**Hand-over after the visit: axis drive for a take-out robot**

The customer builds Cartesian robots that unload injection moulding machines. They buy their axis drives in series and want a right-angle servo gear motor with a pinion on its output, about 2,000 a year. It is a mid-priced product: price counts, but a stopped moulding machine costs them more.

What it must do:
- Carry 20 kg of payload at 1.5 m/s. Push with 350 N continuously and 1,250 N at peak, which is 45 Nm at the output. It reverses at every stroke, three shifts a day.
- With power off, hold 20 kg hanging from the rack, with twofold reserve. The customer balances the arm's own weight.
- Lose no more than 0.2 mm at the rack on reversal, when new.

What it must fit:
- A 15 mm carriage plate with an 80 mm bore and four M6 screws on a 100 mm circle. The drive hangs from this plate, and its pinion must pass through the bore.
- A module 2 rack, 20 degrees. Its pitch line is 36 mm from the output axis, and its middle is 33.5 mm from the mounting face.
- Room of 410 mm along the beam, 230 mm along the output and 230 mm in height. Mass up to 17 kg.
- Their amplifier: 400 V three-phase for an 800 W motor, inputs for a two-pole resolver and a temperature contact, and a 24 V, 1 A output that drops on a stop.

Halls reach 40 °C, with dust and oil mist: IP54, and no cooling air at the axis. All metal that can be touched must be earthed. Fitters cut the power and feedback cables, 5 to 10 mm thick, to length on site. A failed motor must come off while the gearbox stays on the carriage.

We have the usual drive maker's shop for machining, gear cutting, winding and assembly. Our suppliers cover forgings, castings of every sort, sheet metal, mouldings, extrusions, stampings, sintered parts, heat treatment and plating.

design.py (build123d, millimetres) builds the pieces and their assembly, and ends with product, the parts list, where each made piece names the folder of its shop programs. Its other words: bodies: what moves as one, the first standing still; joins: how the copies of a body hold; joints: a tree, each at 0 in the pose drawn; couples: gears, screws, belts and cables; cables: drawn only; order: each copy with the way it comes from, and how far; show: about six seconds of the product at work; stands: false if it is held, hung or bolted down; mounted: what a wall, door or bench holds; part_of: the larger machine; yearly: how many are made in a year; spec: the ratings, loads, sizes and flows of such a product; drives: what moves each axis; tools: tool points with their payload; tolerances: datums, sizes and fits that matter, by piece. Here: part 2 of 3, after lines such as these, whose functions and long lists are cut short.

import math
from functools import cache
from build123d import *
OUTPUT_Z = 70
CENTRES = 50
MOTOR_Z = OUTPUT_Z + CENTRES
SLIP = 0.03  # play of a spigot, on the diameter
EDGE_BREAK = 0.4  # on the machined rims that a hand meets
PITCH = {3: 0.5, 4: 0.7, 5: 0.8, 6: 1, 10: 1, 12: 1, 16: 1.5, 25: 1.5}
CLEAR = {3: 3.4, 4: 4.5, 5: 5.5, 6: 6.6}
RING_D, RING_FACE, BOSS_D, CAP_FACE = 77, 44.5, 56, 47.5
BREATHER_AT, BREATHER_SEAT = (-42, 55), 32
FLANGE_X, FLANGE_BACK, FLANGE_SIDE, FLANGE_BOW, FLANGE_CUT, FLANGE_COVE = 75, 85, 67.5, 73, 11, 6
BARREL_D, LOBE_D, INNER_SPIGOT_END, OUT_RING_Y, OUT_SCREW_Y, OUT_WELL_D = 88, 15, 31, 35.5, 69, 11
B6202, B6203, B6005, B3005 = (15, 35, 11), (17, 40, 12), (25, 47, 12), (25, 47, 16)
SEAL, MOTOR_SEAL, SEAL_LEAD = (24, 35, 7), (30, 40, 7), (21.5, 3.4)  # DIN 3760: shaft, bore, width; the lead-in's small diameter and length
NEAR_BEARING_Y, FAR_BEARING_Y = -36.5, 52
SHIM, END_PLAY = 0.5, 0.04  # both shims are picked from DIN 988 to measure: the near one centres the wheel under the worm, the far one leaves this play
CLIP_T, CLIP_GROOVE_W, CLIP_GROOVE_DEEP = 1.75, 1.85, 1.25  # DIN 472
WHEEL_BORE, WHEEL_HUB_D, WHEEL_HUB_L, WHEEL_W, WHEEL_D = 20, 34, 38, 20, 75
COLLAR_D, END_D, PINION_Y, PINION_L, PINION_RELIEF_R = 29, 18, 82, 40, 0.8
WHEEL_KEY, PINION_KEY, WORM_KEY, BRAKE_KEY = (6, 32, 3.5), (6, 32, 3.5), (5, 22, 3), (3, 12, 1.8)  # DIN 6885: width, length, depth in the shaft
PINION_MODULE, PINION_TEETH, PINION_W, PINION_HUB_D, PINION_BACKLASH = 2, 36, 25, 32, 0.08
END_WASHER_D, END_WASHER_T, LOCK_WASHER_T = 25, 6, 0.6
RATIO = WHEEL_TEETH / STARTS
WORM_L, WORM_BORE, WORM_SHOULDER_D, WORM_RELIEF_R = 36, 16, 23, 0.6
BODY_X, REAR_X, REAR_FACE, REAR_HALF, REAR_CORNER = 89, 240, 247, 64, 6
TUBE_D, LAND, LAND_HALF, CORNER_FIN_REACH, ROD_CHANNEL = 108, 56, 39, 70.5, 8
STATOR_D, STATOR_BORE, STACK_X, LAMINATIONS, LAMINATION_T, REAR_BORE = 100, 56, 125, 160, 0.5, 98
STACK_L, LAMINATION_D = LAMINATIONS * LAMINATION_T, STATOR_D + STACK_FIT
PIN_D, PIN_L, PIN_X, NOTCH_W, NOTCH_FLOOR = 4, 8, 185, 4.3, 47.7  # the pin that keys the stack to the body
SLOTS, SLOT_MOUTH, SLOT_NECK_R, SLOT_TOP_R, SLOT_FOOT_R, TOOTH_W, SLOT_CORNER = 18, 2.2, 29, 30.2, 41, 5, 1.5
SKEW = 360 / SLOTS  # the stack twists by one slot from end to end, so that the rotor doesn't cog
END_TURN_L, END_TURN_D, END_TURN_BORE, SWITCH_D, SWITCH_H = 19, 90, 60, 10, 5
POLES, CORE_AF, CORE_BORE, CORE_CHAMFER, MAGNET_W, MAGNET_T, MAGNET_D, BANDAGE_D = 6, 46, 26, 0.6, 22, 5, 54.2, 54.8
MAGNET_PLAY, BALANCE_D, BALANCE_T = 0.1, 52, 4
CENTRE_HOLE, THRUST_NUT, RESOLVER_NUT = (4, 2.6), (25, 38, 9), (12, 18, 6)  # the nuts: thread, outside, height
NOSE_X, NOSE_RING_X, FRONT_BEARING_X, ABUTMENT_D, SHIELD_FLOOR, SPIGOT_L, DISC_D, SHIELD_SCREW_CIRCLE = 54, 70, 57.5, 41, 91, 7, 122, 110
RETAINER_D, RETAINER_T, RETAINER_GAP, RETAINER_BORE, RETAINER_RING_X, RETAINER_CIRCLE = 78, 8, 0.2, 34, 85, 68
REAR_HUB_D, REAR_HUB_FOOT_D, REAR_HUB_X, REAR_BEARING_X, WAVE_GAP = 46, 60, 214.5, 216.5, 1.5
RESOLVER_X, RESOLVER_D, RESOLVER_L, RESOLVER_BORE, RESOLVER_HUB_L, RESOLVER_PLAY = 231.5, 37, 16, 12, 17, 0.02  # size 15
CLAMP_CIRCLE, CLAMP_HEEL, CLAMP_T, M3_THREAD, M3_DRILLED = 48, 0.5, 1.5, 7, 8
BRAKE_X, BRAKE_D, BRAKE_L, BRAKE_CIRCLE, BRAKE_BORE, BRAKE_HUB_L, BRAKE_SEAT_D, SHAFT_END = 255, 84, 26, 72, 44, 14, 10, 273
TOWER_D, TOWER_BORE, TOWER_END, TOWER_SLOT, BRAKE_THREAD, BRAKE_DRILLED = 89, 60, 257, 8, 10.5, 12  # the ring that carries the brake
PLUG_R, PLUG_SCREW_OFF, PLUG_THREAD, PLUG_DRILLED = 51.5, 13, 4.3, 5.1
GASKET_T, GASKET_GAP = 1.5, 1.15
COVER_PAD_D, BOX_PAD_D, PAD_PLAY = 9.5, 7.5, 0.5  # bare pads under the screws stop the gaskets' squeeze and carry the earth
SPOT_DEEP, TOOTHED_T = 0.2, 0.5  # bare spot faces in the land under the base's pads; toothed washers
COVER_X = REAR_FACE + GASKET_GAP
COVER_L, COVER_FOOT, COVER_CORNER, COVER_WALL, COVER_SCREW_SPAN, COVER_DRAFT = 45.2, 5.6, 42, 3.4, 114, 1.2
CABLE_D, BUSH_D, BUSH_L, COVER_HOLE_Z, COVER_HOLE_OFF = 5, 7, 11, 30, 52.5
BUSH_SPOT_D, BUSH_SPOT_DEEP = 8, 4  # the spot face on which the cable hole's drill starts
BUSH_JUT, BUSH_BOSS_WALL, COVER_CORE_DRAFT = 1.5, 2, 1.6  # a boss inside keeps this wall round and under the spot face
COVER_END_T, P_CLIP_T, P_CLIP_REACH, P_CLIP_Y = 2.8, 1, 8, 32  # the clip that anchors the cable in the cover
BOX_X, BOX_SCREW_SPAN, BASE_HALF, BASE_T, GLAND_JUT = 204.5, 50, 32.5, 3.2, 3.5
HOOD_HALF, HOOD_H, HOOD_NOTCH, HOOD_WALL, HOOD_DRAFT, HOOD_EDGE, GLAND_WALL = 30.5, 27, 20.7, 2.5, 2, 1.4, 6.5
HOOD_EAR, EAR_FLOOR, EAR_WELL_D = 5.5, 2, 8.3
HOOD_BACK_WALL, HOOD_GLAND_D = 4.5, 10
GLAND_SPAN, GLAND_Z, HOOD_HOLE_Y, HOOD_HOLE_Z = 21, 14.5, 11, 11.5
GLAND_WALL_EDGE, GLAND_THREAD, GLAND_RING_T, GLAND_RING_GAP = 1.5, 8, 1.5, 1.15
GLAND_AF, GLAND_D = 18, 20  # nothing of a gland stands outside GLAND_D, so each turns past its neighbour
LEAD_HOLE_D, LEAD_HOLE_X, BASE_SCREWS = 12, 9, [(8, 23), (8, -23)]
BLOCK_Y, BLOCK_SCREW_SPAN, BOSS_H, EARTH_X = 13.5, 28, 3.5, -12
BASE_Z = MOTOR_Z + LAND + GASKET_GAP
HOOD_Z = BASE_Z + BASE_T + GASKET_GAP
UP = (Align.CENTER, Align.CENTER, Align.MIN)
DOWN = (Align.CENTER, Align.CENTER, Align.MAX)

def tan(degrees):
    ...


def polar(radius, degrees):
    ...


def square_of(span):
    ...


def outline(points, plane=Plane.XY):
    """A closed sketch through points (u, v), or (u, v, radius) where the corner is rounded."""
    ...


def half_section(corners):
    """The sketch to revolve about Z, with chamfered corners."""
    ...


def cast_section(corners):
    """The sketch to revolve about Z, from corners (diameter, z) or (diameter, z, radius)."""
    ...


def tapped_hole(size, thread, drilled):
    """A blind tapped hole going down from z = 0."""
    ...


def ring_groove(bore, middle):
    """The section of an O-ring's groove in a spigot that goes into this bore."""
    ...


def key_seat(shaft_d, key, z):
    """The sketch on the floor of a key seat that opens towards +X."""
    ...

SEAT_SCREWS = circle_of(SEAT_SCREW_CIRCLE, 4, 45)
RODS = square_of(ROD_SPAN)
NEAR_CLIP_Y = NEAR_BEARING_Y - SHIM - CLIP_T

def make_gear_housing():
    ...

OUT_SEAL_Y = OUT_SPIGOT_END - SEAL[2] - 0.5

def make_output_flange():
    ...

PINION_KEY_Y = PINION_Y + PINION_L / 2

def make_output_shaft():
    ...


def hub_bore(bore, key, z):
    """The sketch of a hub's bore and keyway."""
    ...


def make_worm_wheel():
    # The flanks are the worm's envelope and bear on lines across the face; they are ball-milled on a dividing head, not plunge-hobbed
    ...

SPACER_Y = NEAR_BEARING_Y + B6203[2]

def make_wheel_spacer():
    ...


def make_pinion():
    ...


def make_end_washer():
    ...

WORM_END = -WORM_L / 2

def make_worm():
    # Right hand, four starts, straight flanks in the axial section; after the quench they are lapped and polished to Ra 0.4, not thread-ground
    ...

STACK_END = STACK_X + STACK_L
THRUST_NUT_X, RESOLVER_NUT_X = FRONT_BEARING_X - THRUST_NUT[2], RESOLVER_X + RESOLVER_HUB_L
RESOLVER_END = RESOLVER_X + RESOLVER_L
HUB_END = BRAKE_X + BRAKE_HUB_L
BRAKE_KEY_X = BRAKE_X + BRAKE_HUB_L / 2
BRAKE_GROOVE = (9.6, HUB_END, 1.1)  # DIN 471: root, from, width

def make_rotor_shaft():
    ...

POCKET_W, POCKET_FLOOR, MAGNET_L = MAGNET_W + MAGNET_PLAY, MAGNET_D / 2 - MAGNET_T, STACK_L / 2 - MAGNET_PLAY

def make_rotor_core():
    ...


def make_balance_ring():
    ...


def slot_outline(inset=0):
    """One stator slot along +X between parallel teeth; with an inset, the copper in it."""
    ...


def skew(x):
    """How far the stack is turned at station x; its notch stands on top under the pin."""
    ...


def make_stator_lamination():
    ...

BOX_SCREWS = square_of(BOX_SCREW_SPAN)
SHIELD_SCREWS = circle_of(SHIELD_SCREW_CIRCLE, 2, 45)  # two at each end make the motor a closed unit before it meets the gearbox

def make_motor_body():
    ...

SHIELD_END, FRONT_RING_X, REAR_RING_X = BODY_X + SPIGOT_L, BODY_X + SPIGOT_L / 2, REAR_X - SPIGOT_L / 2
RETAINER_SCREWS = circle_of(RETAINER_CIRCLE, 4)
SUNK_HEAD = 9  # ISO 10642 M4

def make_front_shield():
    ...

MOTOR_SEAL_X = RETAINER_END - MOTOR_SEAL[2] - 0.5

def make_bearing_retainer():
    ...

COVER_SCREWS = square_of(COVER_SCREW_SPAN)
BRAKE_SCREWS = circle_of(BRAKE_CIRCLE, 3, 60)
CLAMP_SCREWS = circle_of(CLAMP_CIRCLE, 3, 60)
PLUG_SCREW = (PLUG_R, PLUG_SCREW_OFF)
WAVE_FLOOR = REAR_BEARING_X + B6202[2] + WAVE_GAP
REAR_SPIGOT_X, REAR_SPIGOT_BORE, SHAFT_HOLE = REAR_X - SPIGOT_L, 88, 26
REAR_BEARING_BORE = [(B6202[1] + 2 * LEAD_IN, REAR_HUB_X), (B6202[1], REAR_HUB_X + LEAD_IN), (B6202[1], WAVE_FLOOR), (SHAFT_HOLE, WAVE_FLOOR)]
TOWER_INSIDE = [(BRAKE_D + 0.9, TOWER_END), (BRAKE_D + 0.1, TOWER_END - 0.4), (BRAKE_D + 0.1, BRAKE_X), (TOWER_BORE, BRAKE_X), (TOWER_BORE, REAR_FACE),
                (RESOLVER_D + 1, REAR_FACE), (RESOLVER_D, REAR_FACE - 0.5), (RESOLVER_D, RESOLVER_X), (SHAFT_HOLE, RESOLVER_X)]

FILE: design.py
@cache
def rear_shield_casting(stock=0):
    """Square plate, spigot ring, bearing hub and the brake's tower; stock is added where the lathe cuts."""
    with BuildPart() as shield:
        with BuildSketch(Plane.XY.offset(REAR_X - stock)):
            RectangleRounded(2 * REAR_HALF, 2 * REAR_HALF, REAR_CORNER)
        extrude(amount=REAR_FACE - REAR_X + 2 * stock)
        draft(shield.faces().filter_by(Axis.Z, reverse=True), Plane.XY.offset(REAR_FACE), -2)
        chamfer(shield.edges().group_by(Axis.Z)[0], EDGE_BREAK + stock)  # cast, so that facing leaves the front edge broken
        spigot, lean, taper, tower = REAR_BORE - SLIP + 2 * stock, stock / 2, 0.1 * stock, TOWER_D + 2 * stock
        with Locations((0, 0, REAR_X + 0.5)):
            Cylinder(REAR_BORE / 2 - 1, 4, align=DOWN, mode=Mode.SUBTRACT)
        revolve(cast_section([(0, REAR_HUB_X - stock), (REAR_HUB_D - stock / 2, REAR_HUB_X - stock), (REAR_HUB_FOOT_D, REAR_X, 2), (REAR_SPIGOT_BORE, REAR_X, 2), (REAR_SPIGOT_BORE + 0.7 + taper, REAR_SPIGOT_X - stock),
                              (spigot, REAR_SPIGOT_X - stock), (spigot + lean, REAR_X + 1), (tower + lean, REAR_X + 1), (tower + lean, REAR_FACE + stock), (tower, TOWER_END + stock), (0, TOWER_END + stock)]), Axis.Z)
    return shield.part


def cover_seat(shield):
    """The rear face of the shield's square plate."""
    return shield.faces().filter_by(Axis.Z).filter_by_position(Axis.Z, REAR_FACE - 0.1, REAR_FACE + 0.1)[0]


def make_rear_shield():
    with BuildPart() as shield:
        add(rear_shield_casting())
        chamfer(cover_seat(shield.part).outer_wire().edges(), EDGE_BREAK)
        chamfer([e for e in shield.edges().filter_by(GeomType.CIRCLE) if abs(2 * e.radius - REAR_BORE + SLIP) + abs(e.center().Z - REAR_SPIGOT_X) < 0.01], 0.6)
        revolve(ring_groove(REAR_BORE, REAR_RING_X), Axis.Z, mode=Mode.SUBTRACT)
        revolve(half_section([(0, REAR_HUB_X), *REAR_BEARING_BORE, *TOWER_INSIDE[::-1], (0, TOWER_END)]), Axis.Z, mode=Mode.SUBTRACT)
        with Locations((0, 0, REAR_FACE + 1)):  # the way out for the resolver's leads
            Box(TOWER_D, TOWER_SLOT, TOWER_END - REAR_FACE, align=(Align.MIN, Align.CENTER, Align.MIN), mode=Mode.SUBTRACT)
        with Locations(*[(x, y, BRAKE_X) for x, y in BRAKE_SCREWS]):
            add(tapped_hole(4, BRAKE_THREAD, BRAKE_DRILLED), mode=Mode.SUBTRACT)
        with Locations(Plane.XY.offset(REAR_FACE)):
            for places, d in ((RODS, CLEAR[5]), (COVER_SCREWS, 5), (SHIELD_SCREWS, CLEAR[4])):
                with Locations(*places):
                    Cylinder(d / 2, REAR_FACE - REAR_X, align=DOWN, mode=Mode.SUBTRACT)
            for places, depths in ((CLAMP_SCREWS, (M3_THREAD, M3_DRILLED)), ([PLUG_SCREW], (PLUG_THREAD, PLUG_DRILLED))):
                with Locations(*places):
                    add(tapped_hole(3, *depths), mode=Mode.SUBTRACT)
    return shield.part


# ================================================================ rear cover, terminal box and gaskets

def octagon(inset, radius):
    half, short = REAR_HALF - inset, COVER_CORNER - inset * tan(22.5)
    return [(a * u - b * v, b * u + a * v, radius) for a, b in ((1, 0), (0, 1), (-1, 0), (0, -1)) for u, v in ((half, short), (short, half))]


def wall_plane(reach, angle, along, z, draft):
    """A plane on a drafted wall that faces the way angle and stands at reach where z = 0."""
    out, side = Vector(*polar(1, angle)), Vector(*polar(1, angle + 90))
    return Plane(out * (reach - z * tan(draft)) + side * along + Vector(0, 0, z), x_dir=side, z_dir=out + Vector(0, 0, tan(draft)))


COVER_HOLE = Plane((-COVER_HOLE_OFF, COVER_HOLE_OFF, COVER_HOLE_Z), x_dir=(1, 0, 0), z_dir=(0, 1, 0))  # straight down through the near upper chamfer
GLAND_SEATS = [wall_plane(HOOD_HALF + GLAND_JUT, 180, side * GLAND_SPAN / 2, GLAND_Z, HOOD_DRAFT) for side in (1, -1)]
HOOD_HOLE = wall_plane(HOOD_HALF, 0, HOOD_HOLE_Y, HOOD_HOLE_Z, HOOD_DRAFT)
P_CLIP_SCREW, P_CLIP_SEAT = (P_CLIP_REACH - COVER_HOLE_OFF, P_CLIP_Y), COVER_HOLE_Z + CABLE_D / 2 + P_CLIP_T


@cache
def pad(d, height=GASKET_GAP):
    with BuildPart() as stop:
        Cone(d / 2 - 0.1, d / 2, height, align=DOWN)
    return stop.part


def bush_boss(z):
    """The section at z of the boss behind the cable hole; it runs on to the end wall, so that the core draws."""
    grow = (z - COVER_HOLE_Z) * tan(COVER_CORE_DRAFT)
    x, y = BUSH_SPOT_D / 2 + BUSH_BOSS_WALL + grow - COVER_HOLE_OFF, COVER_HOLE_OFF - BUSH_SPOT_DEEP - BUSH_BOSS_WALL - grow
    mid_wall = 2 * COVER_HOLE_OFF - COVER_WALL / math.sqrt(2)
    return outline([(x, y, 1.5), (x, x + mid_wall), (y - mid_wall, y)], Plane.XY.offset(z))


@cache
def rear_cover_casting():
    with BuildPart() as cover:
        extrude(outline(octagon(0, 3)), COVER_L, taper=COVER_DRAFT)
        fillet(cover.edges().group_by(Axis.Z)[-1], 1.5)
        with BuildSketch():
            RectangleRounded(2 * REAR_HALF, 2 * REAR_HALF, REAR_CORNER)
        extrude(amount=COVER_FOOT, taper=COVER_DRAFT)
        with Locations(*COVER_SCREWS):
            add(pad(COVER_PAD_D))
        with BuildPart(mode=Mode.SUBTRACT) as room:
            extrude(outline(octagon(COVER_WALL, 3)), COVER_L - COVER_END_T, taper=COVER_CORE_DRAFT)
            fillet(room.edges().group_by(Axis.Z)[-1], 1.5)
        loft([bush_boss(z) for z in (COVER_HOLE_Z - BUSH_SPOT_D / 2 - BUSH_BOSS_WALL, COVER_L - COVER_END_T + 0.5)], ruled=True)
        with Locations((*P_CLIP_SCREW, P_CLIP_SEAT)):
            Cone(3.2, 3.7, COVER_L - COVER_END_T - P_CLIP_SEAT, align=UP)
    return cover.part


def make_rear_cover():
    with BuildPart() as cover:
        add(rear_cover_casting())
        with Locations(*COVER_SCREWS):
            Hole(CLEAR[5] / 2)
        with Locations(COVER_HOLE):
            Cylinder(BUSH_D / 2, 2 * BUSH_L, mode=Mode.SUBTRACT)
        with Locations(COVER_HOLE.offset(-BUSH_SPOT_DEEP)):
            Cylinder(BUSH_SPOT_D / 2, BUSH_L, align=UP, mode=Mode.SUBTRACT)
        with Locations(Location((*P_CLIP_SCREW, P_CLIP_SEAT), (180, 0, 0))):
            add(tapped_hole(3, M3_THREAD, M3_DRILLED), mode=Mode.SUBTRACT)
    return cover.part


def hood_outline(inset, round_in, round_out, jut=GLAND_JUT):
    """The hood's walls, notched at each corner for a screw; the gland wall juts out, and its edges are tighter so that the glands seat."""
    half, notch = HOOD_HALF - inset, HOOD_NOTCH - inset
    corners = [(a * u - b * v, b * u + a * v, r) for a, b in ((1, 0), (0, 1), (-1, 0), (0, -1)) for u, v, r in ((half, notch, round_out), (notch, notch, round_in), (notch, half, round_out))]
    return [(x - jut, y, GLAND_WALL_EDGE) if jut and x == -half else (x, y, r) for x, y, r in corners]


def box_outline(half, radius):
    return [(x - GLAND_JUT * (x < 0), y, radius) for x, y in square_of(2 * half)]


def hood_room(inset):
    """The room in the hood; its front and back walls are thick enough for the glands' threads."""
    half, notch, front = HOOD_HALF - HOOD_WALL - inset, HOOD_NOTCH - HOOD_WALL - inset, GLAND_WALL + inset - HOOD_HALF - GLAND_JUT
    side = [(HOOD_HALF - HOOD_BACK_WALL - inset, notch, 1.5), (notch, notch, 5.2), (notch, half, 2), (-notch, half, 2), (-notch, notch + 0.3, 7), (front, notch + 0.3, 1.5)]
    return side + [(u, -v, r) for u, v, r in side[::-1]]


@cache
def terminal_hood_casting():
    with BuildPart() as hood:
        lean = HOOD_H * tan(HOOD_DRAFT)
        loft([outline(hood_outline(0, 4.5, 2.6)), outline(hood_outline(lean, 4.5 + lean, 2.6 - lean), Plane.XY.offset(HOOD_H))], ruled=True)
        chamfer(hood.edges().group_by(Axis.Z)[-1], HOOD_EDGE)
        extrude(outline(box_outline(HOOD_HALF, 5.5)), amount=HOOD_EAR, taper=HOOD_DRAFT)
        with Locations(*BOX_SCREWS):
            add(pad(BOX_PAD_D))
            with Locations((0, 0, EAR_FLOOR)):  # each screw's head lies sunk in its ear
                Cone(EAR_WELL_D / 2 - 0.1, EAR_WELL_D / 2 + 0.1, HOOD_EAR - EAR_FLOOR, align=UP, mode=Mode.SUBTRACT)
        with BuildPart(mode=Mode.SUBTRACT) as room:
            height = HOOD_H - HOOD_WALL
            loft([outline(hood_room(0)), outline(hood_room(height * tan(HOOD_DRAFT)), Plane.XY.offset(height))], ruled=True)
            fillet(room.edges().group_by(Axis.Z)[-1], 1)
    return hood.part


def make_terminal_hood():
    with BuildPart() as hood:
        add(terminal_hood_casting())
        with Locations(*BOX_SCREWS):
            Hole(CLEAR[4] / 2)
        with Locations(*GLAND_SEATS):  # M16 x 1.5
            Cylinder(8, 2 * GLAND_WALL + 2, mode=Mode.SUBTRACT)
        with Locations(HOOD_HOLE):  # M10 x 1
            Cylinder(HOOD_GLAND_D / 2, 2 * HOOD_BACK_WALL + 2, mode=Mode.SUBTRACT)
    return hood.part


BLOCK_SCREWS = [(a * BLOCK_SCREW_SPAN / 2, b * BLOCK_Y) for b in (-1, 1) for a in (-1, 1)]


@cache
def terminal_base_casting():
    with BuildPart() as base:
        extrude(outline(box_outline(BASE_HALF, 7.5)), amount=BASE_T, taper=3)
        with Locations(*BOX_SCREWS, *BASE_SCREWS):
            add(pad(BOX_PAD_D, GASKET_GAP + SPOT_DEEP))
        with Locations(*[(x, y, BASE_T) for x, y in BLOCK_SCREWS]):
            Cone(3.3, 3, BOSS_H, align=UP)
        with Locations((EARTH_X, 0, BASE_T)):
            Cone(4.3, 4, BOSS_H, align=UP)
        with Locations((LEAD_HOLE_X, 0)):
            Cone(LEAD_HOLE_D / 2 + 0.5, LEAD_HOLE_D / 2 + 0.8, BASE_T, align=UP, mode=Mode.SUBTRACT)
    return base.part


def make_terminal_base():
    with BuildPart() as base:
        add(terminal_base_casting())
        for places, d in ((BOX_SCREWS + BASE_SCREWS, CLEAR[4]), (BLOCK_SCREWS, 3), ([(EARTH_X, 0)], 4)):
            with Locations(*places):
                Hole(d / 2)
    return base.part


# Outline, window, and holes (place, diameter) of each gasket
COVER_GASKET = [(x, y, REAR_CORNER) for x, y in square_of(2 * REAR_HALF - 0.8)], octagon(COVER_WALL + 0.4, 3), [(p, COVER_PAD_D + PAD_PLAY) for p in COVER_SCREWS]
BOX_GASKET = box_outline(HOOD_HALF + 0.4, 5.5), hood_outline(HOOD_WALL + 0.4, 7, 2, 0), [(p, BOX_PAD_D + PAD_PLAY) for p in BOX_SCREWS]


def gasket(edge, window, holes):
    with BuildPart() as sheet:
        extrude(outline(edge), GASKET_T)
        extrude(outline(window), GASKET_T, mode=Mode.SUBTRACT)
        for place, d in holes:
            with Locations(place):
                Hole(d / 2)
    return sheet.part


def make_cover_gasket():
    return gasket(*COVER_GASKET)


def make_box_gasket():
    return gasket(*BOX_GASKET)


# ================================================================ bought parts

def ring(corners):
    with BuildPart() as part:
        revolve(half_section(corners), Axis.Z)
    return part.part


def washer(bore, outside, thickness):
    return ring([(bore, 0), (outside, 0), (outside, thickness), (bore, thickness)])


def bearing_rings(bore, outside, width):
    """Inner ring with its race, and outer ring; balls, cage and seals are drawn as part of it"""
    split, shield = round(bore + 0.32 * (outside - bore), 1), outside - 0.3 * (outside - bore)
    race = [(split, 0.3 * width), (split - 2, 0.4 * width), (split - 2, 0.6 * width), (split, 0.7 * width)]
    inner = ring([(bore, 0, 0.5), (split, 0), *race, (split, width), (bore, width, 0.5)])
    outer = ring([(split + 0.06, 0.3), (shield, 0.3), (shield, 0), (outside, 0, 0.6), (outside, width, 0.6), (shield, width), (shield, width - 0.3), (split + 0.06, width - 0.3), *[(d + 0.06, z) for d, z in race[::-1]]])
    return inner, outer


def lip_seal(bore, outside, width):
    """The open side, with the garter spring, faces z = 0."""
    return ring([(outside + 0.2, 0), (outside + 0.2, width, 0.6), (bore + 1.5, width), (bore + 1.5, 3.5), (bore - 0.4, 1.8), (bore + 1.5, 0.8), (bore + 4.5, 0.8), (bore + 4.5, 3), (bore + 4, width - 2), (outside - 3, width - 2), (outside - 3, 0)])


def make_end_cap():
    outside = B6203[1] + 0.3  # press allowance of DIN 3760
    return ring([(0, 0), (outside, 0, 0.5), (outside, 7, 0.5), (outside - 4, 7), (outside - 4, 1.8), (0, 1.8)])


def o_ring(bore, cord):
    with BuildPart() as part:
        Torus((bore + cord) / 2, cord / 2)
    return part.part


def circlip(seat, groove, thickness, depth):
    """DIN 471 where the groove is under the seat, DIN 472 where it is over it: a ring with a gap and two eyes."""
    way = 1 if groove < seat else -1
    with BuildPart() as clip:
        with BuildSketch():
            free = groove / 2 + way * depth * 0.8
            Circle(max(free, groove / 2))
            Circle(min(free, groove / 2), mode=Mode.SUBTRACT)
            with Locations(*[polar(groove / 2 + way * depth * 0.6, 90 + side * math.degrees((depth * 0.6 + 0.8) / (groove / 2))) for side in (1, -1)]):
                Circle(depth * 0.58)
                Circle(depth * 0.22, mode=Mode.SUBTRACT)
            Rectangle(1.4, groove, align=(Align.CENTER, Align.MIN), mode=Mode.SUBTRACT)
        extrude(amount=thickness)
    return clip.part


def make_wave_washer():
    """Three waves, drawn 0.2 higher than the gap that it is pressed into."""
    rise, strip = WAVE_GAP + 0.2 - 0.4, 0.4
    inner, outer = (Edge.make_spline([Vector(*polar(d / 2, 10 * k), rise / 2 * (1 + math.cos(math.radians(30 * k)))) for k in range(36)], periodic=True) for d in (29.5, B6202[1] - 0.6))
    with BuildPart() as wave:
        add(Solid.extrude(Face.make_surface_from_curves(inner, outer), (0, 0, strip)))
    return wave.part


def parallel_key(shaft_d, key):
    with BuildPart() as part:
        extrude(key_seat(shaft_d, key, 0), key[0])
    return part.part


SOCKET_HEADS = {3: (5.5, 2.5), 4: (7, 3), 5: (8.5, 4), 6: (10, 5)}  # ISO 4762: head, key
PAN_HEADS = {3: (5.6, 2.4), 4: (8, 3.1)}  # ISO 7045: head, height


def socket_screw(size, length):
    head, key = SOCKET_HEADS[size]
    with BuildPart() as screw:
        revolve(half_section([(0, -length), (size, -length, 0.12 * size), (size, 0), (head, 0), (head, size, 0.1 * size), (0, size)]), Axis.Z)
        with BuildSketch(Plane.XY.offset(size)):
            RegularPolygon(key / 2, 6, major_radius=False)
        extrude(amount=-0.55 * size, mode=Mode.SUBTRACT)
    return screw.part


def sunk_screw(length):
    """ISO 10642 M4, with the top of its head at z = 0."""
    with BuildPart() as screw:
        revolve(half_section([(0, -length), (4, -length, 0.4), (4, 2 - SUNK_HEAD / 2), (SUNK_HEAD, 0), (0, 0)]), Axis.Z)
        with BuildSketch():
            RegularPolygon(1.25, 6, major_radius=False)
        extrude(amount=-1.8, mode=Mode.SUBTRACT)
    return screw.part


def pan_screw(size, length):
    head, height = PAN_HEADS[size]
    with BuildPart() as screw:
        revolve(cast_section([(0, -length), (0.76 * size, -length), (size, 0.12 * size - length), (size, 0), (head, 0), (head, 0.7 * height, 0.3 * size), (0.6 * head, height), (0, height)]), Axis.Z)
        with BuildSketch(Plane.XY.offset(height)):
            Rectangle(size, 0.22 * size)
            Rectangle(0.22 * size, size)
        extrude(amount=-0.6 * height, mode=Mode.SUBTRACT)
    return screw.part


def hexagon(flats, z0, z1, corners=None):
    """A hexagon with turned-off corners."""
    corners = corners or 1.2 * flats
    slope = 0.3 * (corners - flats)
    with BuildPart() as part:
        with BuildSketch(Plane.XY.offset(z0)):
            RegularPolygon(flats / 2, 6, major_radius=False)
        extrude(amount=z1 - z0)
        revolve(half_section([(0, z0), (flats - 0.1, z0), (corners, z0 + slope), (corners, z1 - slope), (flats - 0.1, z1), (0, z1)]), Axis.Z, mode=Mode.INTERSECT)
    return part.part


def lock_nut(size, flats, height, overall):
    with BuildPart() as part:
        add(hexagon(flats, 0, height))
        with Locations((0, 0, height)):  # the crown with the nylon insert
            Cone(0.47 * flats, 0.4 * flats, overall - height, align=UP)
        Hole(size / 2)
    return part.part


def thin_nut(size, flats, height):
    with BuildPart() as part:
        add(hexagon(flats, 0, height))
        Hole(size / 2)
    return part.part


def make_thrust_nut():
    size, outside, height = THRUST_NUT  # it bears with the face at z = height
    with BuildPart() as nut:
        revolve(half_section([(size, 0), (outside, 0, 0.5), (outside, height - 1.7), (outside - 6.5, height), (size, height)]), Axis.Z)
        with PolarLocations(outside / 2, 4):
            Box(4, 5, 2 * height, mode=Mode.SUBTRACT)
    return nut.part


def make_breather():
    with BuildPart() as breather:
        revolve(cast_section([(0, -7), (10, -7), (10, 0), (13, 0), (13, 1.5), (10, 1.5), (10, 9), (14.5, 9), (14.5, 14, 1.2), (11.5, 14), (11, 13.6), (0, 13.6)]), Axis.Z)
        add(hexagon(13, 1.5, 7.5))
        with Locations((0, 0, 8.6)):
            Cylinder(1.5, 16, align=DOWN, mode=Mode.SUBTRACT)
        with Locations((0, 0, 8.2)):
            Cylinder(0.6, 11, rotation=(90, 0, 0), mode=Mode.SUBTRACT)
    return breather.part


def make_gland():
    with BuildPart() as gland:
        neck = [(d, 3 + 0.75 * k) for k, d in enumerate((15, 16, 14.6, 16, 14.6, 16, 15))]
        revolve(cast_section([(10, -GLAND_THREAD), (16, -GLAND_THREAD), (16, 0), (15, 0), *neck, (15, 12), (GLAND_D, 12), (GLAND_D, 17, 1), (14.5, 22, 0.6), (11.5, 22), (10.5, 20.3), (7, 20.3), (7, 14), (10, 12)]), Axis.Z)
        add(hexagon(GLAND_AF, 0, 3, GLAND_D), rotation=(0, 0, 30))
        add(hexagon(GLAND_AF, 7.5, 12, GLAND_D), rotation=(0, 0, 30))
        Cylinder(5, 11, align=UP, mode=Mode.SUBTRACT)  # up to the membrane that the robot's cable pierces
    return gland.part


HOOD_GLAND_L, HOOD_GLAND_THREAD = 13, 5


def make_hood_gland():
    with BuildPart() as gland:  # drawn with its O-ring and clamping insert as one
        revolve(cast_section([(0, -HOOD_GLAND_THREAD), (HOOD_GLAND_D, -HOOD_GLAND_THREAD), (HOOD_GLAND_D, 6), (11.5, 6), (11.5, HOOD_GLAND_L, 2), (0, HOOD_GLAND_L)]), Axis.Z)
        add([hexagon(12, 0, 3), hexagon(12, 5, 10)])
        Hole(CABLE_D / 2)
    return gland.part


def make_cable_bush():
    """Its flange lies inside the cover, so the cable can't draw it out."""
    return ring([(CABLE_D, BUSH_JUT), (BUSH_D + 0.3, BUSH_JUT, 0.5), (BUSH_D + 0.3, BUSH_JUT - BUSH_L), (BUSH_D + 2.6, BUSH_JUT - BUSH_L), (BUSH_D + 2.6, -BUSH_L), (CABLE_D, -BUSH_L)])


def make_cable_clip():
    with BuildPart() as clip:  # the cable runs along Y, and the two tabs lie on z = 0
        with Locations((0, 0, -P_CLIP_T)):
            Box(P_CLIP_REACH + 3.5, 7, 2 * P_CLIP_T, align=(Align.MIN, Align.CENTER, Align.CENTER))
        with Locations(Location((0, 0, -CABLE_D / 2 - P_CLIP_T), (90, 0, 0))):
            Cylinder(CABLE_D / 2 + P_CLIP_T - 0.1, 7)
            Hole(CABLE_D / 2 - 0.1)
        with Locations((P_CLIP_REACH, 0)):
            Hole(CLEAR[3] / 2)
    return clip.part


def make_lead_bush():
    return ring([(10, 1), (16, 1, 0.4), (16, 0), (LEAD_HOLE_D + 0.3, 0), (LEAD_HOLE_D + 0.3, -10, 0.4), (10, -10)])


def make_magnet():
    with BuildPart() as magnet:
        with BuildSketch():
            Circle(MAGNET_D / 2)
            with Locations((0, POCKET_FLOOR)):
                Rectangle(MAGNET_W, 10, align=(Align.CENTER, Align.MIN), mode=Mode.INTERSECT)
        extrude(amount=MAGNET_L)
    return magnet.part


def make_winding():
    """Slot copper with its liners, and the two laced rings of end turns."""
    with BuildPart() as winding:
        slot = Location((0, 0, -3), (0, 0, skew(STACK_X - 3))) * outline(slot_outline(0.06)).face()
        bar = Solid.extrude_linear_with_rotation(slot, (0, 0, 0), (0, 0, STACK_L + 6), SKEW * (STACK_L + 6) / STACK_L)
        with PolarLocations(0, SLOTS):
            add(bar)
        for near, far in ((-2, -END_TURN_L), (STACK_L + 2, STACK_L + END_TURN_L)):
            revolve(cast_section([(END_TURN_BORE, near), (END_TURN_D, near, 3), (END_TURN_D, far, 5), (END_TURN_BORE, far, 5)]), Axis.Z)
    return winding.part


def make_thermal_switch():
    with BuildPart() as switch:  # in its insulating cap
        Cylinder(SWITCH_D / 2, SWITCH_H, align=UP)
        fillet(switch.edges().group_by(Axis.Z)[-1], 1.5)
    return switch.part


def make_brake_body():
    """Friction plate, three spacers, armature, the cover ring over the gap, and magnet body with its coil and springs."""
    with BuildPart() as brake:
        for bore, d, start, end in ((30, BRAKE_D, 0, 2), (30, BRAKE_D - 4, 7.4, 11), (BRAKE_D - 2, BRAKE_D, 2, 11.25), (BRAKE_BORE, BRAKE_D, 11.25, BRAKE_L)):
            revolve(half_section([(bore, start), (d, start), (d, end), (bore, end)]), Axis.Z)
        with Locations(*BRAKE_SCREWS):
            Cylinder(3.6, BRAKE_L, align=UP)
            Hole(CLEAR[4] / 2)
    return brake.part


def make_brake_rotor():
    with BuildPart() as rotor:
        revolve(half_section([(0, 0), (24, 0), (24, 2.8), (44, 2.8), (44, 2.1), (62, 2.1), (62, 7.3), (44, 7.3), (44, 6.6), (24, 6.6), (24, BRAKE_HUB_L), (0, BRAKE_HUB_L)]), Axis.Z)
        extrude(hub_bore(BRAKE_SEAT_D, BRAKE_KEY, 0), BRAKE_HUB_L, mode=Mode.SUBTRACT)
        chamfer([e for e in rotor.edges().filter_by(GeomType.CIRCLE).group_by(Axis.Z)[0] if e.radius < BRAKE_SEAT_D / 2 + 0.1], 0.4)
    return rotor.part


def make_resolver_clamp():
    with BuildPart() as clamp:  # the toe is on -X, the heel on +X
        with Locations((-1.5, 0, 0)):
            Cylinder(6, CLAMP_T + CLAMP_HEEL, align=UP)
        with Locations((2, 0, 0)):
            Box(10, 12, CLAMP_HEEL, align=(Align.MAX, Align.CENTER, Align.MIN), mode=Mode.SUBTRACT)
        Hole(CLEAR[3] / 2)
    return clamp.part


PLUG_SIZE, PLUG_EAR = (10, 18, 8), 2.5


def make_feedback_plug():
    with BuildPart() as plug:  # socket and keyed plug, mated
        Box(*PLUG_SIZE, align=UP)
        with Locations((0, PLUG_SCREW_OFF / 2 + 2, 0)):
            Box(7, PLUG_SCREW_OFF + 3, PLUG_EAR, align=UP)
        with Locations((0, -5, PLUG_SIZE[2])):
            Box(4, 6, 1.2, align=UP)
        with Locations((0, PLUG_SCREW_OFF)):
            Hole(CLEAR[3] / 2)
    return plug.part


BLOCK_SIZE, BLOCK_EAR = (21, 10, 11), 3


def terminal_block(columns, rows, screw_d):
    length, width, height = BLOCK_SIZE
    with BuildPart() as block:
        Box(length, width, height, align=UP)
        with BuildSketch():
            SlotCenterToCenter(BLOCK_SCREW_SPAN, 6.5)
        extrude(amount=BLOCK_EAR)
        with GridLocations(BLOCK_SCREW_SPAN, 0, 2, 1):
            Hole(CLEAR[3] / 2)
        with Locations((0, 0, height)):
            with GridLocations(length / columns, width / rows, columns, rows):
                Cylinder(screw_d / 2, 2, align=DOWN, mode=Mode.SUBTRACT)
    return block.part


# ================================================================ assembly

def on_motor(x=0, at=(0, 0), turn=0):
    """Z along the motor at station x; at is (y, height over the motor axis)."""
    return Location(Plane((x, at[0], MOTOR_Z + at[1]), x_dir=(0, 1, 0), z_dir=(1, 0, 0))) * Rot(0, 0, turn)


def on_output(y=0, at=(0, 0), turn=0):
    """Z along the output at station y; at is (height over the output axis, x)."""
    return Location(Plane((at[1], y, OUTPUT_Z + at[0]), x_dir=(0, 0, 1), z_dir=(0, 1, 0))) * Rot(0, 0, turn)


def on_box(z, at=(0, 0)):
    return Location((BOX_X + at[0], at[1], z))


CASE = Location(Plane((0, 0, OUTPUT_Z), x_dir=(1, 0, 0), z_dir=(0, -1, 0)))
COVER, HOOD, FLIP = on_motor(COVER_X), on_box(HOOD_Z), Rot(180, 0, 0)
ROD_L, ROD_START = 180, FLANGE_X + 1.5
BOSS_Z = BASE_Z + BASE_T + BOSS_H
SWITCH_R = (END_TURN_D + END_TURN_BORE) / 4
SQUEEZE = (GASKET_T - GASKET_GAP) / 2

if __name__ == "__main__":
    near_inner, near_outer = bearing_rings(*B6203)
    far_inner, far_outer = bearing_rings(*B6005)
    front_inner, front_outer = bearing_rings(*B3005)
    rear_inner, rear_outer = bearing_rings(*B6202)
    lamination, magnet, balance_ring, gland, clamp = make_stator_lamination(), make_magnet(), make_balance_ring(), make_gland(), make_resolver_clamp()
    end_washer, lock_washer, end_screw = make_end_washer(), washer(5.3, 9, LOCK_WASHER_T), socket_screw(5, 16)
    tie_rod, rod_nut, rod_washer = ring([(0, 0), (5, 0), (5, -ROD_L, 0.6), (0, -ROD_L)]), lock_nut(5, 8, 4.7, 6.2), washer(5.3, 10, 1)
    flange_screw, shield_screw, brake_screw, cover_screw = socket_screw(6, 40), socket_screw(4, 16), socket_screw(4, 35), socket_screw(5, 12)
    shield_washer, toothed_washer, box_gasket, gland_ring = washer(4.3, 8, 1), washer(4.3, 8, TOOTHED_T), make_box_gasket(), washer(16, 19, GLAND_RING_T)
    small_screw, base_screw, hood_screw, front_screw, retainer_screw = socket_screw(3, 8), socket_screw(4, 12), pan_screw(4, 14), sunk_screw(12), sunk_screw(16)
    assembly = Compound(children=[
        CASE * make_gear_housing(),  # Gear housing-1
        on_output(NEAR_CLIP_Y) * circlip(40, 42.5, CLIP_T, 5),  # Circlip 40-1
        on_output(NEAR_BEARING_Y - SHIM) * washer(28, 39.9, SHIM),  # Shim 40-1
        on_output(NEAR_BEARING_Y) * near_outer,  # Bearing 6203 outer-1
        on_output(NEAR_BEARING_Y) * near_inner,  # Bearing 6203 inner-1
        on_output(SPACER_Y) * make_wheel_spacer(),  # Wheel spacer-1
        on_output() * make_worm_wheel(),  # Worm wheel-1
        on_output() * parallel_key(WHEEL_BORE, WHEEL_KEY),  # Wheel key-1
        on_output() * make_output_shaft(),  # Output shaft-1
        on_output(FAR_BEARING_Y) * far_inner,  # Bearing 6005 inner-1
        on_output(FAR_BEARING_Y) * far_outer,  # Bearing 6005 outer-1
        on_output(FAR_BEARING_Y + B6005[2]) * washer(37, 46.9, SHIM),  # Shim 47-1
        on_output() * make_output_flange(),  # Output flange-1
        on_output(OUT_RING_Y) * o_ring(78.5, 2),  # Flange O-ring-1
        *[on_output(OUT_SCREW_Y, at) * flange_screw for at in SEAT_SCREWS],  # Flange screw
        on_output(OUT_SEAL_Y) * lip_seal(*SEAL),  # Lip seal-1

        on_output(-CAP_FACE) * make_end_cap(),  # End cap-1
        CASE * Pos(*BREATHER_AT, BREATHER_SEAT) * make_breather(),  # Breather-1
        on_output(PINION_KEY_Y) * parallel_key(END_D, PINION_KEY),  # Pinion key-1
        on_output(PINION_Y) * make_pinion(),  # Pinion-1
        on_output(PINION_Y + PINION_L) * end_washer,  # End washer-1
        on_output(PINION_Y + PINION_L + END_WASHER_T) * lock_washer,  # Lock washer-1
        on_output(PINION_Y + PINION_L + END_WASHER_T + LOCK_WASHER_T) * end_screw,  # Pinion screw-1
        on_motor() * make_worm(),  # Worm-1
        on_motor() * parallel_key(WORM_BORE, WORM_KEY),  # Worm key-1
        on_motor(WORM_END) * FLIP * end_washer,  # End washer-2
        on_motor(WORM_END - END_WASHER_T) * FLIP * lock_washer,  # Lock washer-2
        on_motor(WORM_END - END_WASHER_T - LOCK_WASHER_T) * FLIP * end_screw,  # Worm screw-1
        on_motor() * make_rotor_shaft(),  # Rotor shaft-1
        on_motor() * make_front_shield(),  # Front shield-1
        on_motor(NOSE_RING_X) * o_ring(52.5, 2),  # Shield O-ring-1
        on_motor(THRUST_NUT_X) * make_thrust_nut(),  # Thrust nut-1
        on_motor(FRONT_BEARING_X) * front_inner,  # Bearing 3005 inner-1
        on_motor(FRONT_BEARING_X) * front_outer,  # Bearing 3005 outer-1
        on_motor() * make_bearing_retainer(),  # Bearing retainer-1
        on_motor(RETAINER_RING_X) * o_ring(43.5, 2),  # Retainer O-ring-1
        on_motor(MOTOR_SEAL_X) * lip_seal(*MOTOR_SEAL),  # Motor seal-1
        *[on_motor(FLANGE_BACK, at) * FLIP * retainer_screw for at in RETAINER_SCREWS],  # Retainer screw
        *[on_motor(FLANGE_BACK, at) * FLIP * front_screw for at in SHIELD_SCREWS],  # Front screw
        on_motor(FRONT_RING_X) * o_ring(96.5, 2),  # Front O-ring-1
        on_motor(STACK_X) * make_rotor_core(),  # Rotor core-1
        *[on_motor(x) * balance_ring for x in (STACK_X - BALANCE_T, STACK_END)],  # Balance ring
        *[on_motor(STACK_X + (half * STACK_L + MAGNET_PLAY) / 2, turn=360 * k / POLES) * magnet for half in (0, 1) for k in range(POLES)],  # Magnet
        on_motor(STACK_X) * washer(MAGNET_D, BANDAGE_D, STACK_L),  # Rotor bandage-1
        on_motor(BODY_X) * make_motor_body(),  # Motor body-1
        *[on_motor(STACK_X + k * LAMINATION_T, turn=skew(STACK_X + (k + 0.5) * LAMINATION_T)) * lamination for k in range(LAMINATIONS)],  # Stator lamination
        Pos(PIN_X, 0, MOTOR_Z + LAND - PIN_L) * ring([(0, 0), (PIN_D + 0.01, 0, 0.4), (PIN_D + 0.01, PIN_L, 0.4), (0, PIN_L)]),  # Stator pin-1
        on_motor(STACK_X) * make_winding(),  # Winding-1
        on_motor(STACK_END + END_TURN_L, (0, SWITCH_R)) * make_thermal_switch(),  # Thermal switch-1
        on_motor(REAR_BEARING_X) * rear_inner,  # Bearing 6202 inner-1
        on_motor(REAR_BEARING_X) * rear_outer,  # Bearing 6202 outer-1
        on_motor(WAVE_FLOOR - WAVE_GAP - 0.1) * make_wave_washer(),  # Wave washer-1
        on_motor() * make_rear_shield(),  # Rear shield-1
        on_motor(REAR_RING_X) * o_ring(94.5, 2),  # Rear O-ring-1
        *[on_motor(REAR_FACE, at) * shield_washer for at in SHIELD_SCREWS],  # Shield washer
        *[on_motor(REAR_FACE + 1, at) * shield_screw for at in SHIELD_SCREWS],  # Shield screw
        *[on_motor(ROD_START + ROD_L, at) * tie_rod for at in RODS],  # Tie rod
        *[on_motor(REAR_FACE, at) * rod_washer for at in RODS],  # Rod washer
        *[on_motor(REAR_FACE + 1, at) * rod_nut for at in RODS],  # Rod nut
        on_motor(BRAKE_KEY_X) * parallel_key(BRAKE_SEAT_D, BRAKE_KEY),  # Brake key-1
        on_motor(BRAKE_X) * make_brake_body(),  # Brake body-1
        on_motor(BRAKE_X) * make_brake_rotor(),  # Brake rotor-1
        on_motor(HUB_END) * circlip(BRAKE_SEAT_D, BRAKE_GROOVE[0], 1, 2.6),  # Circlip 10-1
        *[on_motor(BRAKE_X + BRAKE_L, at) * brake_screw for at in BRAKE_SCREWS],  # Brake screw
        on_motor(RESOLVER_X) * ring([(20.6, 0), (RESOLVER_D - RESOLVER_PLAY, 0, 0.5), (RESOLVER_D - RESOLVER_PLAY, RESOLVER_L), (20.6, RESOLVER_L)]),  # Resolver stator-1
        on_motor(RESOLVER_X) * ring([(RESOLVER_BORE, 0, 0.3), (20, 0), (20, RESOLVER_HUB_L), (RESOLVER_BORE, RESOLVER_HUB_L)]),  # Resolver rotor-1
        on_motor(RESOLVER_NUT_X) * thin_nut(*RESOLVER_NUT),  # Resolver nut-1
        *[on_motor(REAR_FACE, at, 60 + 120 * k) * clamp for k, at in enumerate(CLAMP_SCREWS)],  # Resolver clamp
        *[on_motor(RESOLVER_END + CLAMP_T, at) * small_screw for at in CLAMP_SCREWS],  # Clamp screw
        on_motor(REAR_FACE, (PLUG_R, 0)) * make_feedback_plug(),  # Feedback plug-1
        on_motor(REAR_FACE + PLUG_EAR, PLUG_SCREW) * socket_screw(3, 6),  # Plug screw-1
        on_motor(REAR_FACE - SQUEEZE) * make_cover_gasket(),  # Cover gasket-1
        COVER * make_rear_cover(),  # Rear cover-1
        COVER * Location(COVER_HOLE) * make_cable_bush(),  # Cable bush-1
        COVER * Pos(-COVER_HOLE_OFF, P_CLIP_Y, P_CLIP_SEAT) * make_cable_clip(),  # Cable clip-1
        COVER * Pos(*P_CLIP_SCREW, P_CLIP_SEAT - 2 * P_CLIP_T) * FLIP * small_screw,  # Clip screw-1
        *[on_motor(COVER_X + COVER_FOOT, at) * cover_screw for at in COVER_SCREWS],  # Cover screw
        on_box(BASE_Z - GASKET_GAP - SQUEEZE) * box_gasket,  # Box gasket-1
        on_box(BASE_Z) * make_terminal_base(),  # Terminal base-1
        *[on_box(BASE_Z + BASE_T, at) * toothed_washer for at in BASE_SCREWS],  # Toothed washer
        *[on_box(BASE_Z + BASE_T + TOOTHED_T, at) * base_screw for at in BASE_SCREWS],  # Base screw
        on_box(BASE_Z + BASE_T, (LEAD_HOLE_X, 0)) * make_lead_bush(),  # Lead bush-1
        on_box(BOSS_Z, (0, -BLOCK_Y)) * terminal_block(3, 1, 4.5),  # Power terminal-1
        on_box(BOSS_Z, (0, BLOCK_Y)) * terminal_block(5, 2, 2.6),  # Signal terminal-1
        *[on_box(BOSS_Z + BLOCK_EAR, at) * small_screw for at in BLOCK_SCREWS],  # Terminal screw
        on_box(BOSS_Z, (EARTH_X, 0)) * washer(4.3, 9, 0.8),  # Earth washer-1
        on_box(BOSS_Z + 0.8, (EARTH_X, 0)) * washer(4.3, 9, 0.5),  # Spring washer-1
        on_box(BOSS_Z + 1.3, (EARTH_X, 0)) * pan_screw(4, 8),  # Earth screw-1
        on_box(HOOD_Z - GASKET_GAP - SQUEEZE) * box_gasket,  # Box gasket-2
        HOOD * make_terminal_hood(),  # Terminal hood-1
        *[HOOD * Location(seat.offset((GLAND_RING_GAP - GLAND_RING_T) / 2)) * gland_ring for seat in GLAND_SEATS],  # Gland ring
        *[HOOD * Location(seat.offset(GLAND_RING_GAP)) * gland for seat in GLAND_SEATS],  # Cable gland
        HOOD * Location(HOOD_HOLE) * make_hood_gland(),  # Hood gland-1
        *[on_box(HOOD_Z + EAR_FLOOR, at) * toothed_washer for at in BOX_SCREWS],  # Toothed washer
        *[on_box(HOOD_Z + EAR_FLOOR + TOOTHED_T, at) * hood_screw for at in BOX_SCREWS],  # Hood screw
    ])

PAINT = "#4b4e54 paint"


def made(folder, material, finish, **more):
    return {"folder": folder, "material": material, "finish": finish, **more}


def bought(name, finish, material, grams, **more):
    return {"bought": name, "finish": finish, "material": material, "grams": grams, **more}


def copies(name, count):
    return [f"{name}-{k + 1}" for k in range(count)]


def thread(d, start, end, male=False):
    return {"male": male, "d": d, "pitch": PITCH[d], "from": list(start), "to": list(end)}


def put(names, way=None, travel=None, **more):
    return {"put": [names] if isinstance(names, str) else names, **({"from": way, "travel": travel} if way else {}), **more}


REAR, FRONT, FAR, NEAR, ABOVE, BELOW = [1, 0, 0], [-1, 0, 0], [0, 1, 0], [0, -1, 0], [0, 0, 1], [0, 0, -1]
LEAD_X, WELL_Z, BUSH_X = BOX_X + LEAD_HOLE_X, BOSS_Z + BLOCK_SIZE[2] - 2, COVER_X + COVER_HOLE_Z


def cable(d, colour, *points):
    return {"d": d, "finish": f"{colour} rubber", "through": [["frame", list(place), list(way)] for place, way in points]}


def to_well(start, well):
    """Up through the hole under the box, over, and down into a terminal."""
    (x0, y0), (x1, y1) = start, well
    return [((x0, y0, MOTOR_Z + 52), ABOVE), ((x0, y0, WELL_Z + 3), ABOVE), (((x0 + x1) / 2, (y0 + y1) / 2, WELL_Z + 10), (x1 - x0, y1 - y0, 0)), ((x1, y1, WELL_Z + 3), BELOW), ((x1, y1, WELL_Z), BELOW)]


PHASE_LEADS = [cable(1.6, colour, ((LEAD_X + dx, -1.5, MOTOR_Z + END_TURN_D / 2), ABOVE), *to_well((LEAD_X + dx, -1.5), (BOX_X + pole * BLOCK_SIZE[0] / 3, -BLOCK_Y)))
               for colour, dx, pole in (("brown", -3.5, -1), ("black", -1, 0), ("grey", 1.5, 1))]
SWITCH_LEADS = [cable(1.6, "white", ((STACK_END + END_TURN_L + SWITCH_H / 2, y, MOTOR_Z + SWITCH_R + 4), ABOVE), ((STACK_END + END_TURN_L - 4, y, MOTOR_Z + 46.5), FRONT),
                      *to_well((LEAD_X + dx, y), (BOX_X + pole * BLOCK_SIZE[0] / 5, BLOCK_Y - BLOCK_SIZE[1] / 4))) for dx, y, pole in ((0, 3.6, 1), (3.2, 1.8, 2))]
# Half a turn of slack round the closed brake lets the cover come off before the plug is pulled; nothing that turns is bare there
SERVICE_LOOP = [((x, y, MOTOR_Z + z), (-lean, -z, y)) for x, angle, lean in ((BUSH_X, 180, 0), (271, 240, 10), (260, 290, 12)) for y, z in [polar(PLUG_R + 0.5, angle)]]
GLAND_TIP = HOOD_HOLE.offset(HOOD_GLAND_L).origin + Vector(BOX_X, 0, HOOD_Z)
REAR_CABLE = cable(CABLE_D, "black", ((BOX_X + BLOCK_SIZE[0] / 2, HOOD_HOLE_Y, HOOD_Z + HOOD_HOLE_Z - 0.7), HOOD_HOLE.z_dir), (GLAND_TIP, HOOD_HOLE.z_dir),
                   ((263.5, -3, MOTOR_Z + 70.5), (0.25, -1, -0.15)), ((269.5, -24, MOTOR_Z + 68.5), (0.3, -1, 0)), ((273.5, -37, MOTOR_Z + 68.5), (0.25, -1, 0)),
                   ((BUSH_X, -COVER_HOLE_OFF, MOTOR_Z + COVER_HOLE_OFF + BUSH_JUT), BELOW), ((BUSH_X, -COVER_HOLE_OFF, MOTOR_Z + P_CLIP_Y - 4), BELOW),
                   *SERVICE_LOOP, ((REAR_FACE + PLUG_SIZE[2] / 2, PLUG_R, MOTOR_Z - PLUG_SIZE[1] / 2), ABOVE))
BRAKE_LEADS = [cable(1.4, colour, ((REAR_FACE + PLUG_SIZE[2], PLUG_R, MOTOR_Z + z), REAR), ((BRAKE_X + 12, PLUG_R, MOTOR_Z + z), REAR), ((BRAKE_X + 20, BRAKE_D / 2, MOTOR_Z + z), NEAR)) for colour, z in (("red", 2), ("blue", 5))]
RESOLVER_LEADS = [cable(1.2, colour, ((REAR_FACE + 5, PLUG_R - PLUG_SIZE[0] / 2, MOTOR_Z + z), NEAR), ((REAR_FACE + 5, 20, MOTOR_Z + z), NEAR), ((RESOLVER_END, 15.5, MOTOR_Z + z), FRONT)) for colour, z in (("red", -2), ("yellow", 0), ("green", 2))]
STACK, MAGNETS = copies("Stator lamination", LAMINATIONS), copies("Magnet", 2 * POLES)
MOTOR_RPM, MOTOR_NM, OVERLOAD, EFFICIENCY = 3000, 2.5, 3, 0.88  # 0.91 in the polished mesh under synthetic oil, less seals and bearings
RATED_NM = round(MOTOR_NM * RATIO * EFFICIENCY)
PEAK_NM, PITCH_POINT = OVERLOAD * RATED_NM, PINION_MODULE * PINION_TEETH / 2
BRAKE = "spring-applied holding brake 4 Nm, 24 V DC 20 W"
RESOLVER = "frameless resolver size 15, two poles, 7 V 10 kHz"
THRUST_BEARING = "double-row angular contact ball bearing 3005-2RS, 25 x 47 x 16, greased for life"

product = {
    "name": "Right-angle servo gear motor",
    "yearly": 2000,
    "pieces": {
        "Gear housing": made("gear_housing", "aluminium A356", PAINT, threads=[thread(5, (FLANGE_BACK, CENTRES + up, side), (FLANGE_X, CENTRES + up, side)) for side, up in RODS]),
        "Output flange": made("output_flange", "aluminium A356", PAINT),
        "Output shaft": made("output_shaft", "alloy steel 42CrMo4", "steel"),
        "Worm wheel": made("worm_wheel", "phosphor bronze", "bronze"),
        "Wheel spacer": made("wheel_spacer", "free-cutting steel 11SMnPb30", "steel"),
        "Pinion": made("pinion", "case-hardening steel 16MnCr5", "steel"),
        "End washer": made("end_washer", "free-cutting steel 11SMnPb30", "zinc steel"),
        "Worm": made("worm", "case-hardening steel 16MnCr5", "steel"),
        "Rotor shaft": made("rotor_shaft", "alloy steel 42CrMo4", "steel"),
        "Rotor core": made("rotor_core", "free-cutting steel 11SMnPb30", "steel"),
        "Balance ring": made("balance_ring", "brass C360", "brass"),
        "Front shield": made("front_shield", "aluminium A356", PAINT),
        "Bearing retainer": made("bearing_retainer", "aluminium 6061-T6", "aluminium"),
        "Motor body": made("motor_body", "aluminium 6063-T6", PAINT),
        "Stator lamination": made("stator_lamination", "electrical steel M400-50A", "steel"),
        "Rear shield": made("rear_shield", "aluminium A356", PAINT),
        "Rear cover": made("rear_cover", "aluminium A380", PAINT),
        "Terminal base": made("terminal_base", "aluminium A380", PAINT),
        "Terminal hood": made("terminal_hood", "aluminium A380", PAINT),
        "Cover gasket": made("cover_gasket", "rubber NBR", "black rubber"),
        "Box gasket": made("box_gasket", "rubber NBR", "black rubber"),
        **{f"Bearing {number} {part}": {"bought": f"BEARING {number}"} for number in (6202, 6203, 6005) for part in ("inner", "outer")},
        "Bearing 3005 inner": bought(THRUST_BEARING, "steel", "bearing steel 100Cr6", 40),
        "Bearing 3005 outer": bought(THRUST_BEARING, "steel", "bearing steel 100Cr6", 70),
        "Circlip 40": bought("circlip DIN 472 40 x 1.75", "blackened steel", "spring steel", 5, flexible=True),
        "Circlip 10": bought("circlip DIN 471 10 x 1", "blackened steel", "spring steel", 0.4, flexible=True),
        "Thrust nut": bought("self-locking bearing nut KMK 5, M25 x 1.5", "steel", "steel C45", 30, threads=[thread(THRUST_NUT[0], (0, 0, 0), (0, 0, THRUST_NUT[2]))]),
        "Shim 40": bought("shim ring DIN 988 28 x 40 x 0.5", "steel", "steel DC01", 2.5),
        "Shim 47": bought("shim ring DIN 988 37 x 47 x 0.5", "steel", "steel DC01", 2.6),
        "Wave washer": bought("wave washer 34.4 x 29.5 x 0.4 for a 6202, free height 3", "blackened steel", "spring steel", 0.8, flexible=True),
        "Wheel key": bought("parallel key DIN 6885 A 6 x 6 x 32", "steel", "steel C45", 9),
        "Pinion key": bought("parallel key DIN 6885 A 6 x 6 x 32", "steel", "steel C45", 9),
        "Worm key": bought("parallel key DIN 6885 A 5 x 5 x 22", "steel", "steel C45", 4),
        "Brake key": bought("parallel key DIN 6885 A 3 x 3 x 12", "steel", "steel C45", 0.8),
        "Stator pin": {"bought": f"ISO2338 {PIN_D}x{PIN_L}"},
        "Lip seal": bought("radial shaft seal DIN 3760 A 24 x 35 x 7 FKM", "#5a3a2a rubber", "rubber FKM", 8),
        "Motor seal": bought("radial shaft seal DIN 3760 A 30 x 40 x 7 FKM", "#5a3a2a rubber", "rubber FKM", 8),
        "End cap": bought("sealing cap 40 x 7, NBR on steel", "#6b6e72 rubber", "rubber NBR", 12),
        "Flange O-ring": {"bought": "ORING 78.5x2", "material": "rubber NBR"},
        "Shield O-ring": {"bought": "ORING 52.5x2", "material": "rubber NBR"},
        "Retainer O-ring": {"bought": "ORING 43.5x2", "material": "rubber NBR"},
        "Front O-ring": {"bought": "ORING 96.5x2", "material": "rubber NBR"},
        "Rear O-ring": {"bought": "ORING 94.5x2", "material": "rubber NBR"},
        "Breather": bought("breather valve M10 x 1", "brass", "brass C360", 18, threads=[thread(10, (0, 0, 0), (0, 0, -7), True)]),
        "Magnet": bought("NdFeB loaf magnet N35SH 22 x 5 x 39.9", "nickel", "NdFeB", 28),
        # Tape and wire are bought; the maker winds both in place, and each is drawn as one solid
        "Rotor bandage": bought("glass-fibre bandage tape with epoxy", "#b9a96a plastic", "glass fibre", 7),
        "Winding": bought("three-phase stator winding of enamelled copper wire with slot liners, class F, 400 V 1.8 A", "copper", "copper", 1000),
        "Thermal switch": bought("thermal switch 150 C, 250 V 2.5 A, with cap and sleeved leads of reinforced insulation, tested at 4 kV", "white plastic", "PBT-GF30", 2),
        "Brake body": bought(BRAKE, "zinc steel", "steel C45", 640),
        "Brake rotor": bought(BRAKE, "#4a4038 plastic", "steel C45", 70),
        "Resolver stator": bought(RESOLVER, "steel", "steel DC01", 60),
        "Resolver rotor": bought(RESOLVER, "copper", "steel DC01", 25),
        "Resolver clamp": bought("servo mount clamp 12 mm for M3", "steel", "stainless steel 303", 1),
        "Resolver nut": {"bought": "ISO4035 M12x1"},
        "Feedback plug": bought("keyed plug and socket, 8 poles, 60 V 3 A", "white plastic", "PA6 V0", 6),
        "Power terminal": bought("terminal block, 3 poles, 630 V 24 A", "#c9c4b4 plastic", "PA6 V0", 9),
        "Signal terminal": bought("terminal block, 10 poles, 250 V 6 A", "#3d8b4f plastic", "PA6 V0", 9),
        "Cable gland": bought("cable gland M16 x 1.5 with membrane, polyamide, for 5 to 10 mm", "#45474c plastic", "PA6", 7, threads=[thread(16, (0, 0, 0), (0, 0, -GLAND_THREAD), True)]),
        "Gland ring": bought("sealing ring for an M16 gland, 16 x 19 x 1.5", "black rubber", "rubber NBR", 0.2),
        "Lead bush": bought("flanged rubber sleeve 10 x 12.3 x 10", "black rubber", "rubber CR", 0.7),
        "Cable bush": bought("flanged rubber sleeve 5 x 7.3 x 11", "black rubber", "rubber CR", 0.4),
        "Cable clip": bought("P-clip 4.8 mm for M3, polyamide", "black plastic", "PA6", 0.3),
        "Hood gland": bought("cable gland M10 x 1 with O-ring and strain relief, for 4 to 6 mm", "nickel", "brass C360", 7, threads=[thread(HOOD_GLAND_D, (0, 0, 0), (0, 0, -HOOD_GLAND_THREAD), True)]),
        "Flange screw": {"bought": "ISO4762 M6x40"},
        "Retainer screw": {"bought": "ISO10642 M4x16"},
        "Front screw": {"bought": "ISO10642 M4x12"},
        "Shield screw": {"bought": "ISO4762 M4x16"},
        "Shield washer": bought("bonded sealing washer M4, 8 x 1, steel with an NBR lip", "zinc steel", "steel DC01", 0.3),
        "Toothed washer": bought("serrated lock washer DIN 6798 A 4.3", "zinc steel", "spring steel", 0.1),
        "Lock washer": bought("ribbed lock washer 5.3 x 9 x 0.6", "blackened steel", "spring steel", 0.2),
        "Pinion screw": {"bought": "ISO4762 M5x16"},
        "Worm screw": {"bought": "ISO4762 M5x16"},
        "Tie rod": {"bought": f"ROD M5x{ROD_L}", "finish": PAINT},  # grade 8.8
        "Rod washer": bought("bonded sealing washer M5, 10 x 1, steel with an NBR lip", "zinc steel", "steel DC01", 0.4),
        "Rod nut": {"bought": "ISO7040 M5"},
        "Brake screw": {"bought": "ISO4762 M4x35"},
        "Clamp screw": {"bought": "ISO4762 M3x8"},
        "Clip screw": {"bought": "ISO4762 M3x8"},
        "Plug screw": {"bought": "ISO4762 M3x6"},
        "Terminal screw": {"bought": "ISO4762 M3x8"},
        "Cover screw": {"bought": "ISO4762 M5x12", "finish": PAINT},
        "Base screw": {"bought": "ISO4762 M4x12"},
        "Earth washer": {"bought": "ISO7089 M4"},
        "Spring washer": {"bought": "DIN137 M4"},
        "Earth screw": {"bought": "ISO7045 M4x8"},
        "Hood screw": {"bought": "ISO7045 M4x14", "finish": PAINT},
    },
    "bodies": {
        "frame": ["Gear housing-1"],
        "output": ["Output shaft-1", "Worm wheel-1", "Wheel key-1", "Wheel spacer-1", "Bearing 6203 inner-1", "Bearing 6005 inner-1", "Pinion key-1", "Pinion-1", "End washer-1", "Lock washer-1", "Pinion screw-1"],
        "rotor": ["Rotor shaft-1", "Worm-1", "Worm key-1", "End washer-2", "Lock washer-2", "Worm screw-1", "Thrust nut-1", "Bearing 3005 inner-1", "Rotor core-1", *copies("Balance ring", 2), *MAGNETS, "Rotor bandage-1",
                  "Bearing 6202 inner-1", "Resolver rotor-1", "Resolver nut-1", "Brake key-1", "Brake rotor-1", "Circlip 10-1"],
    },
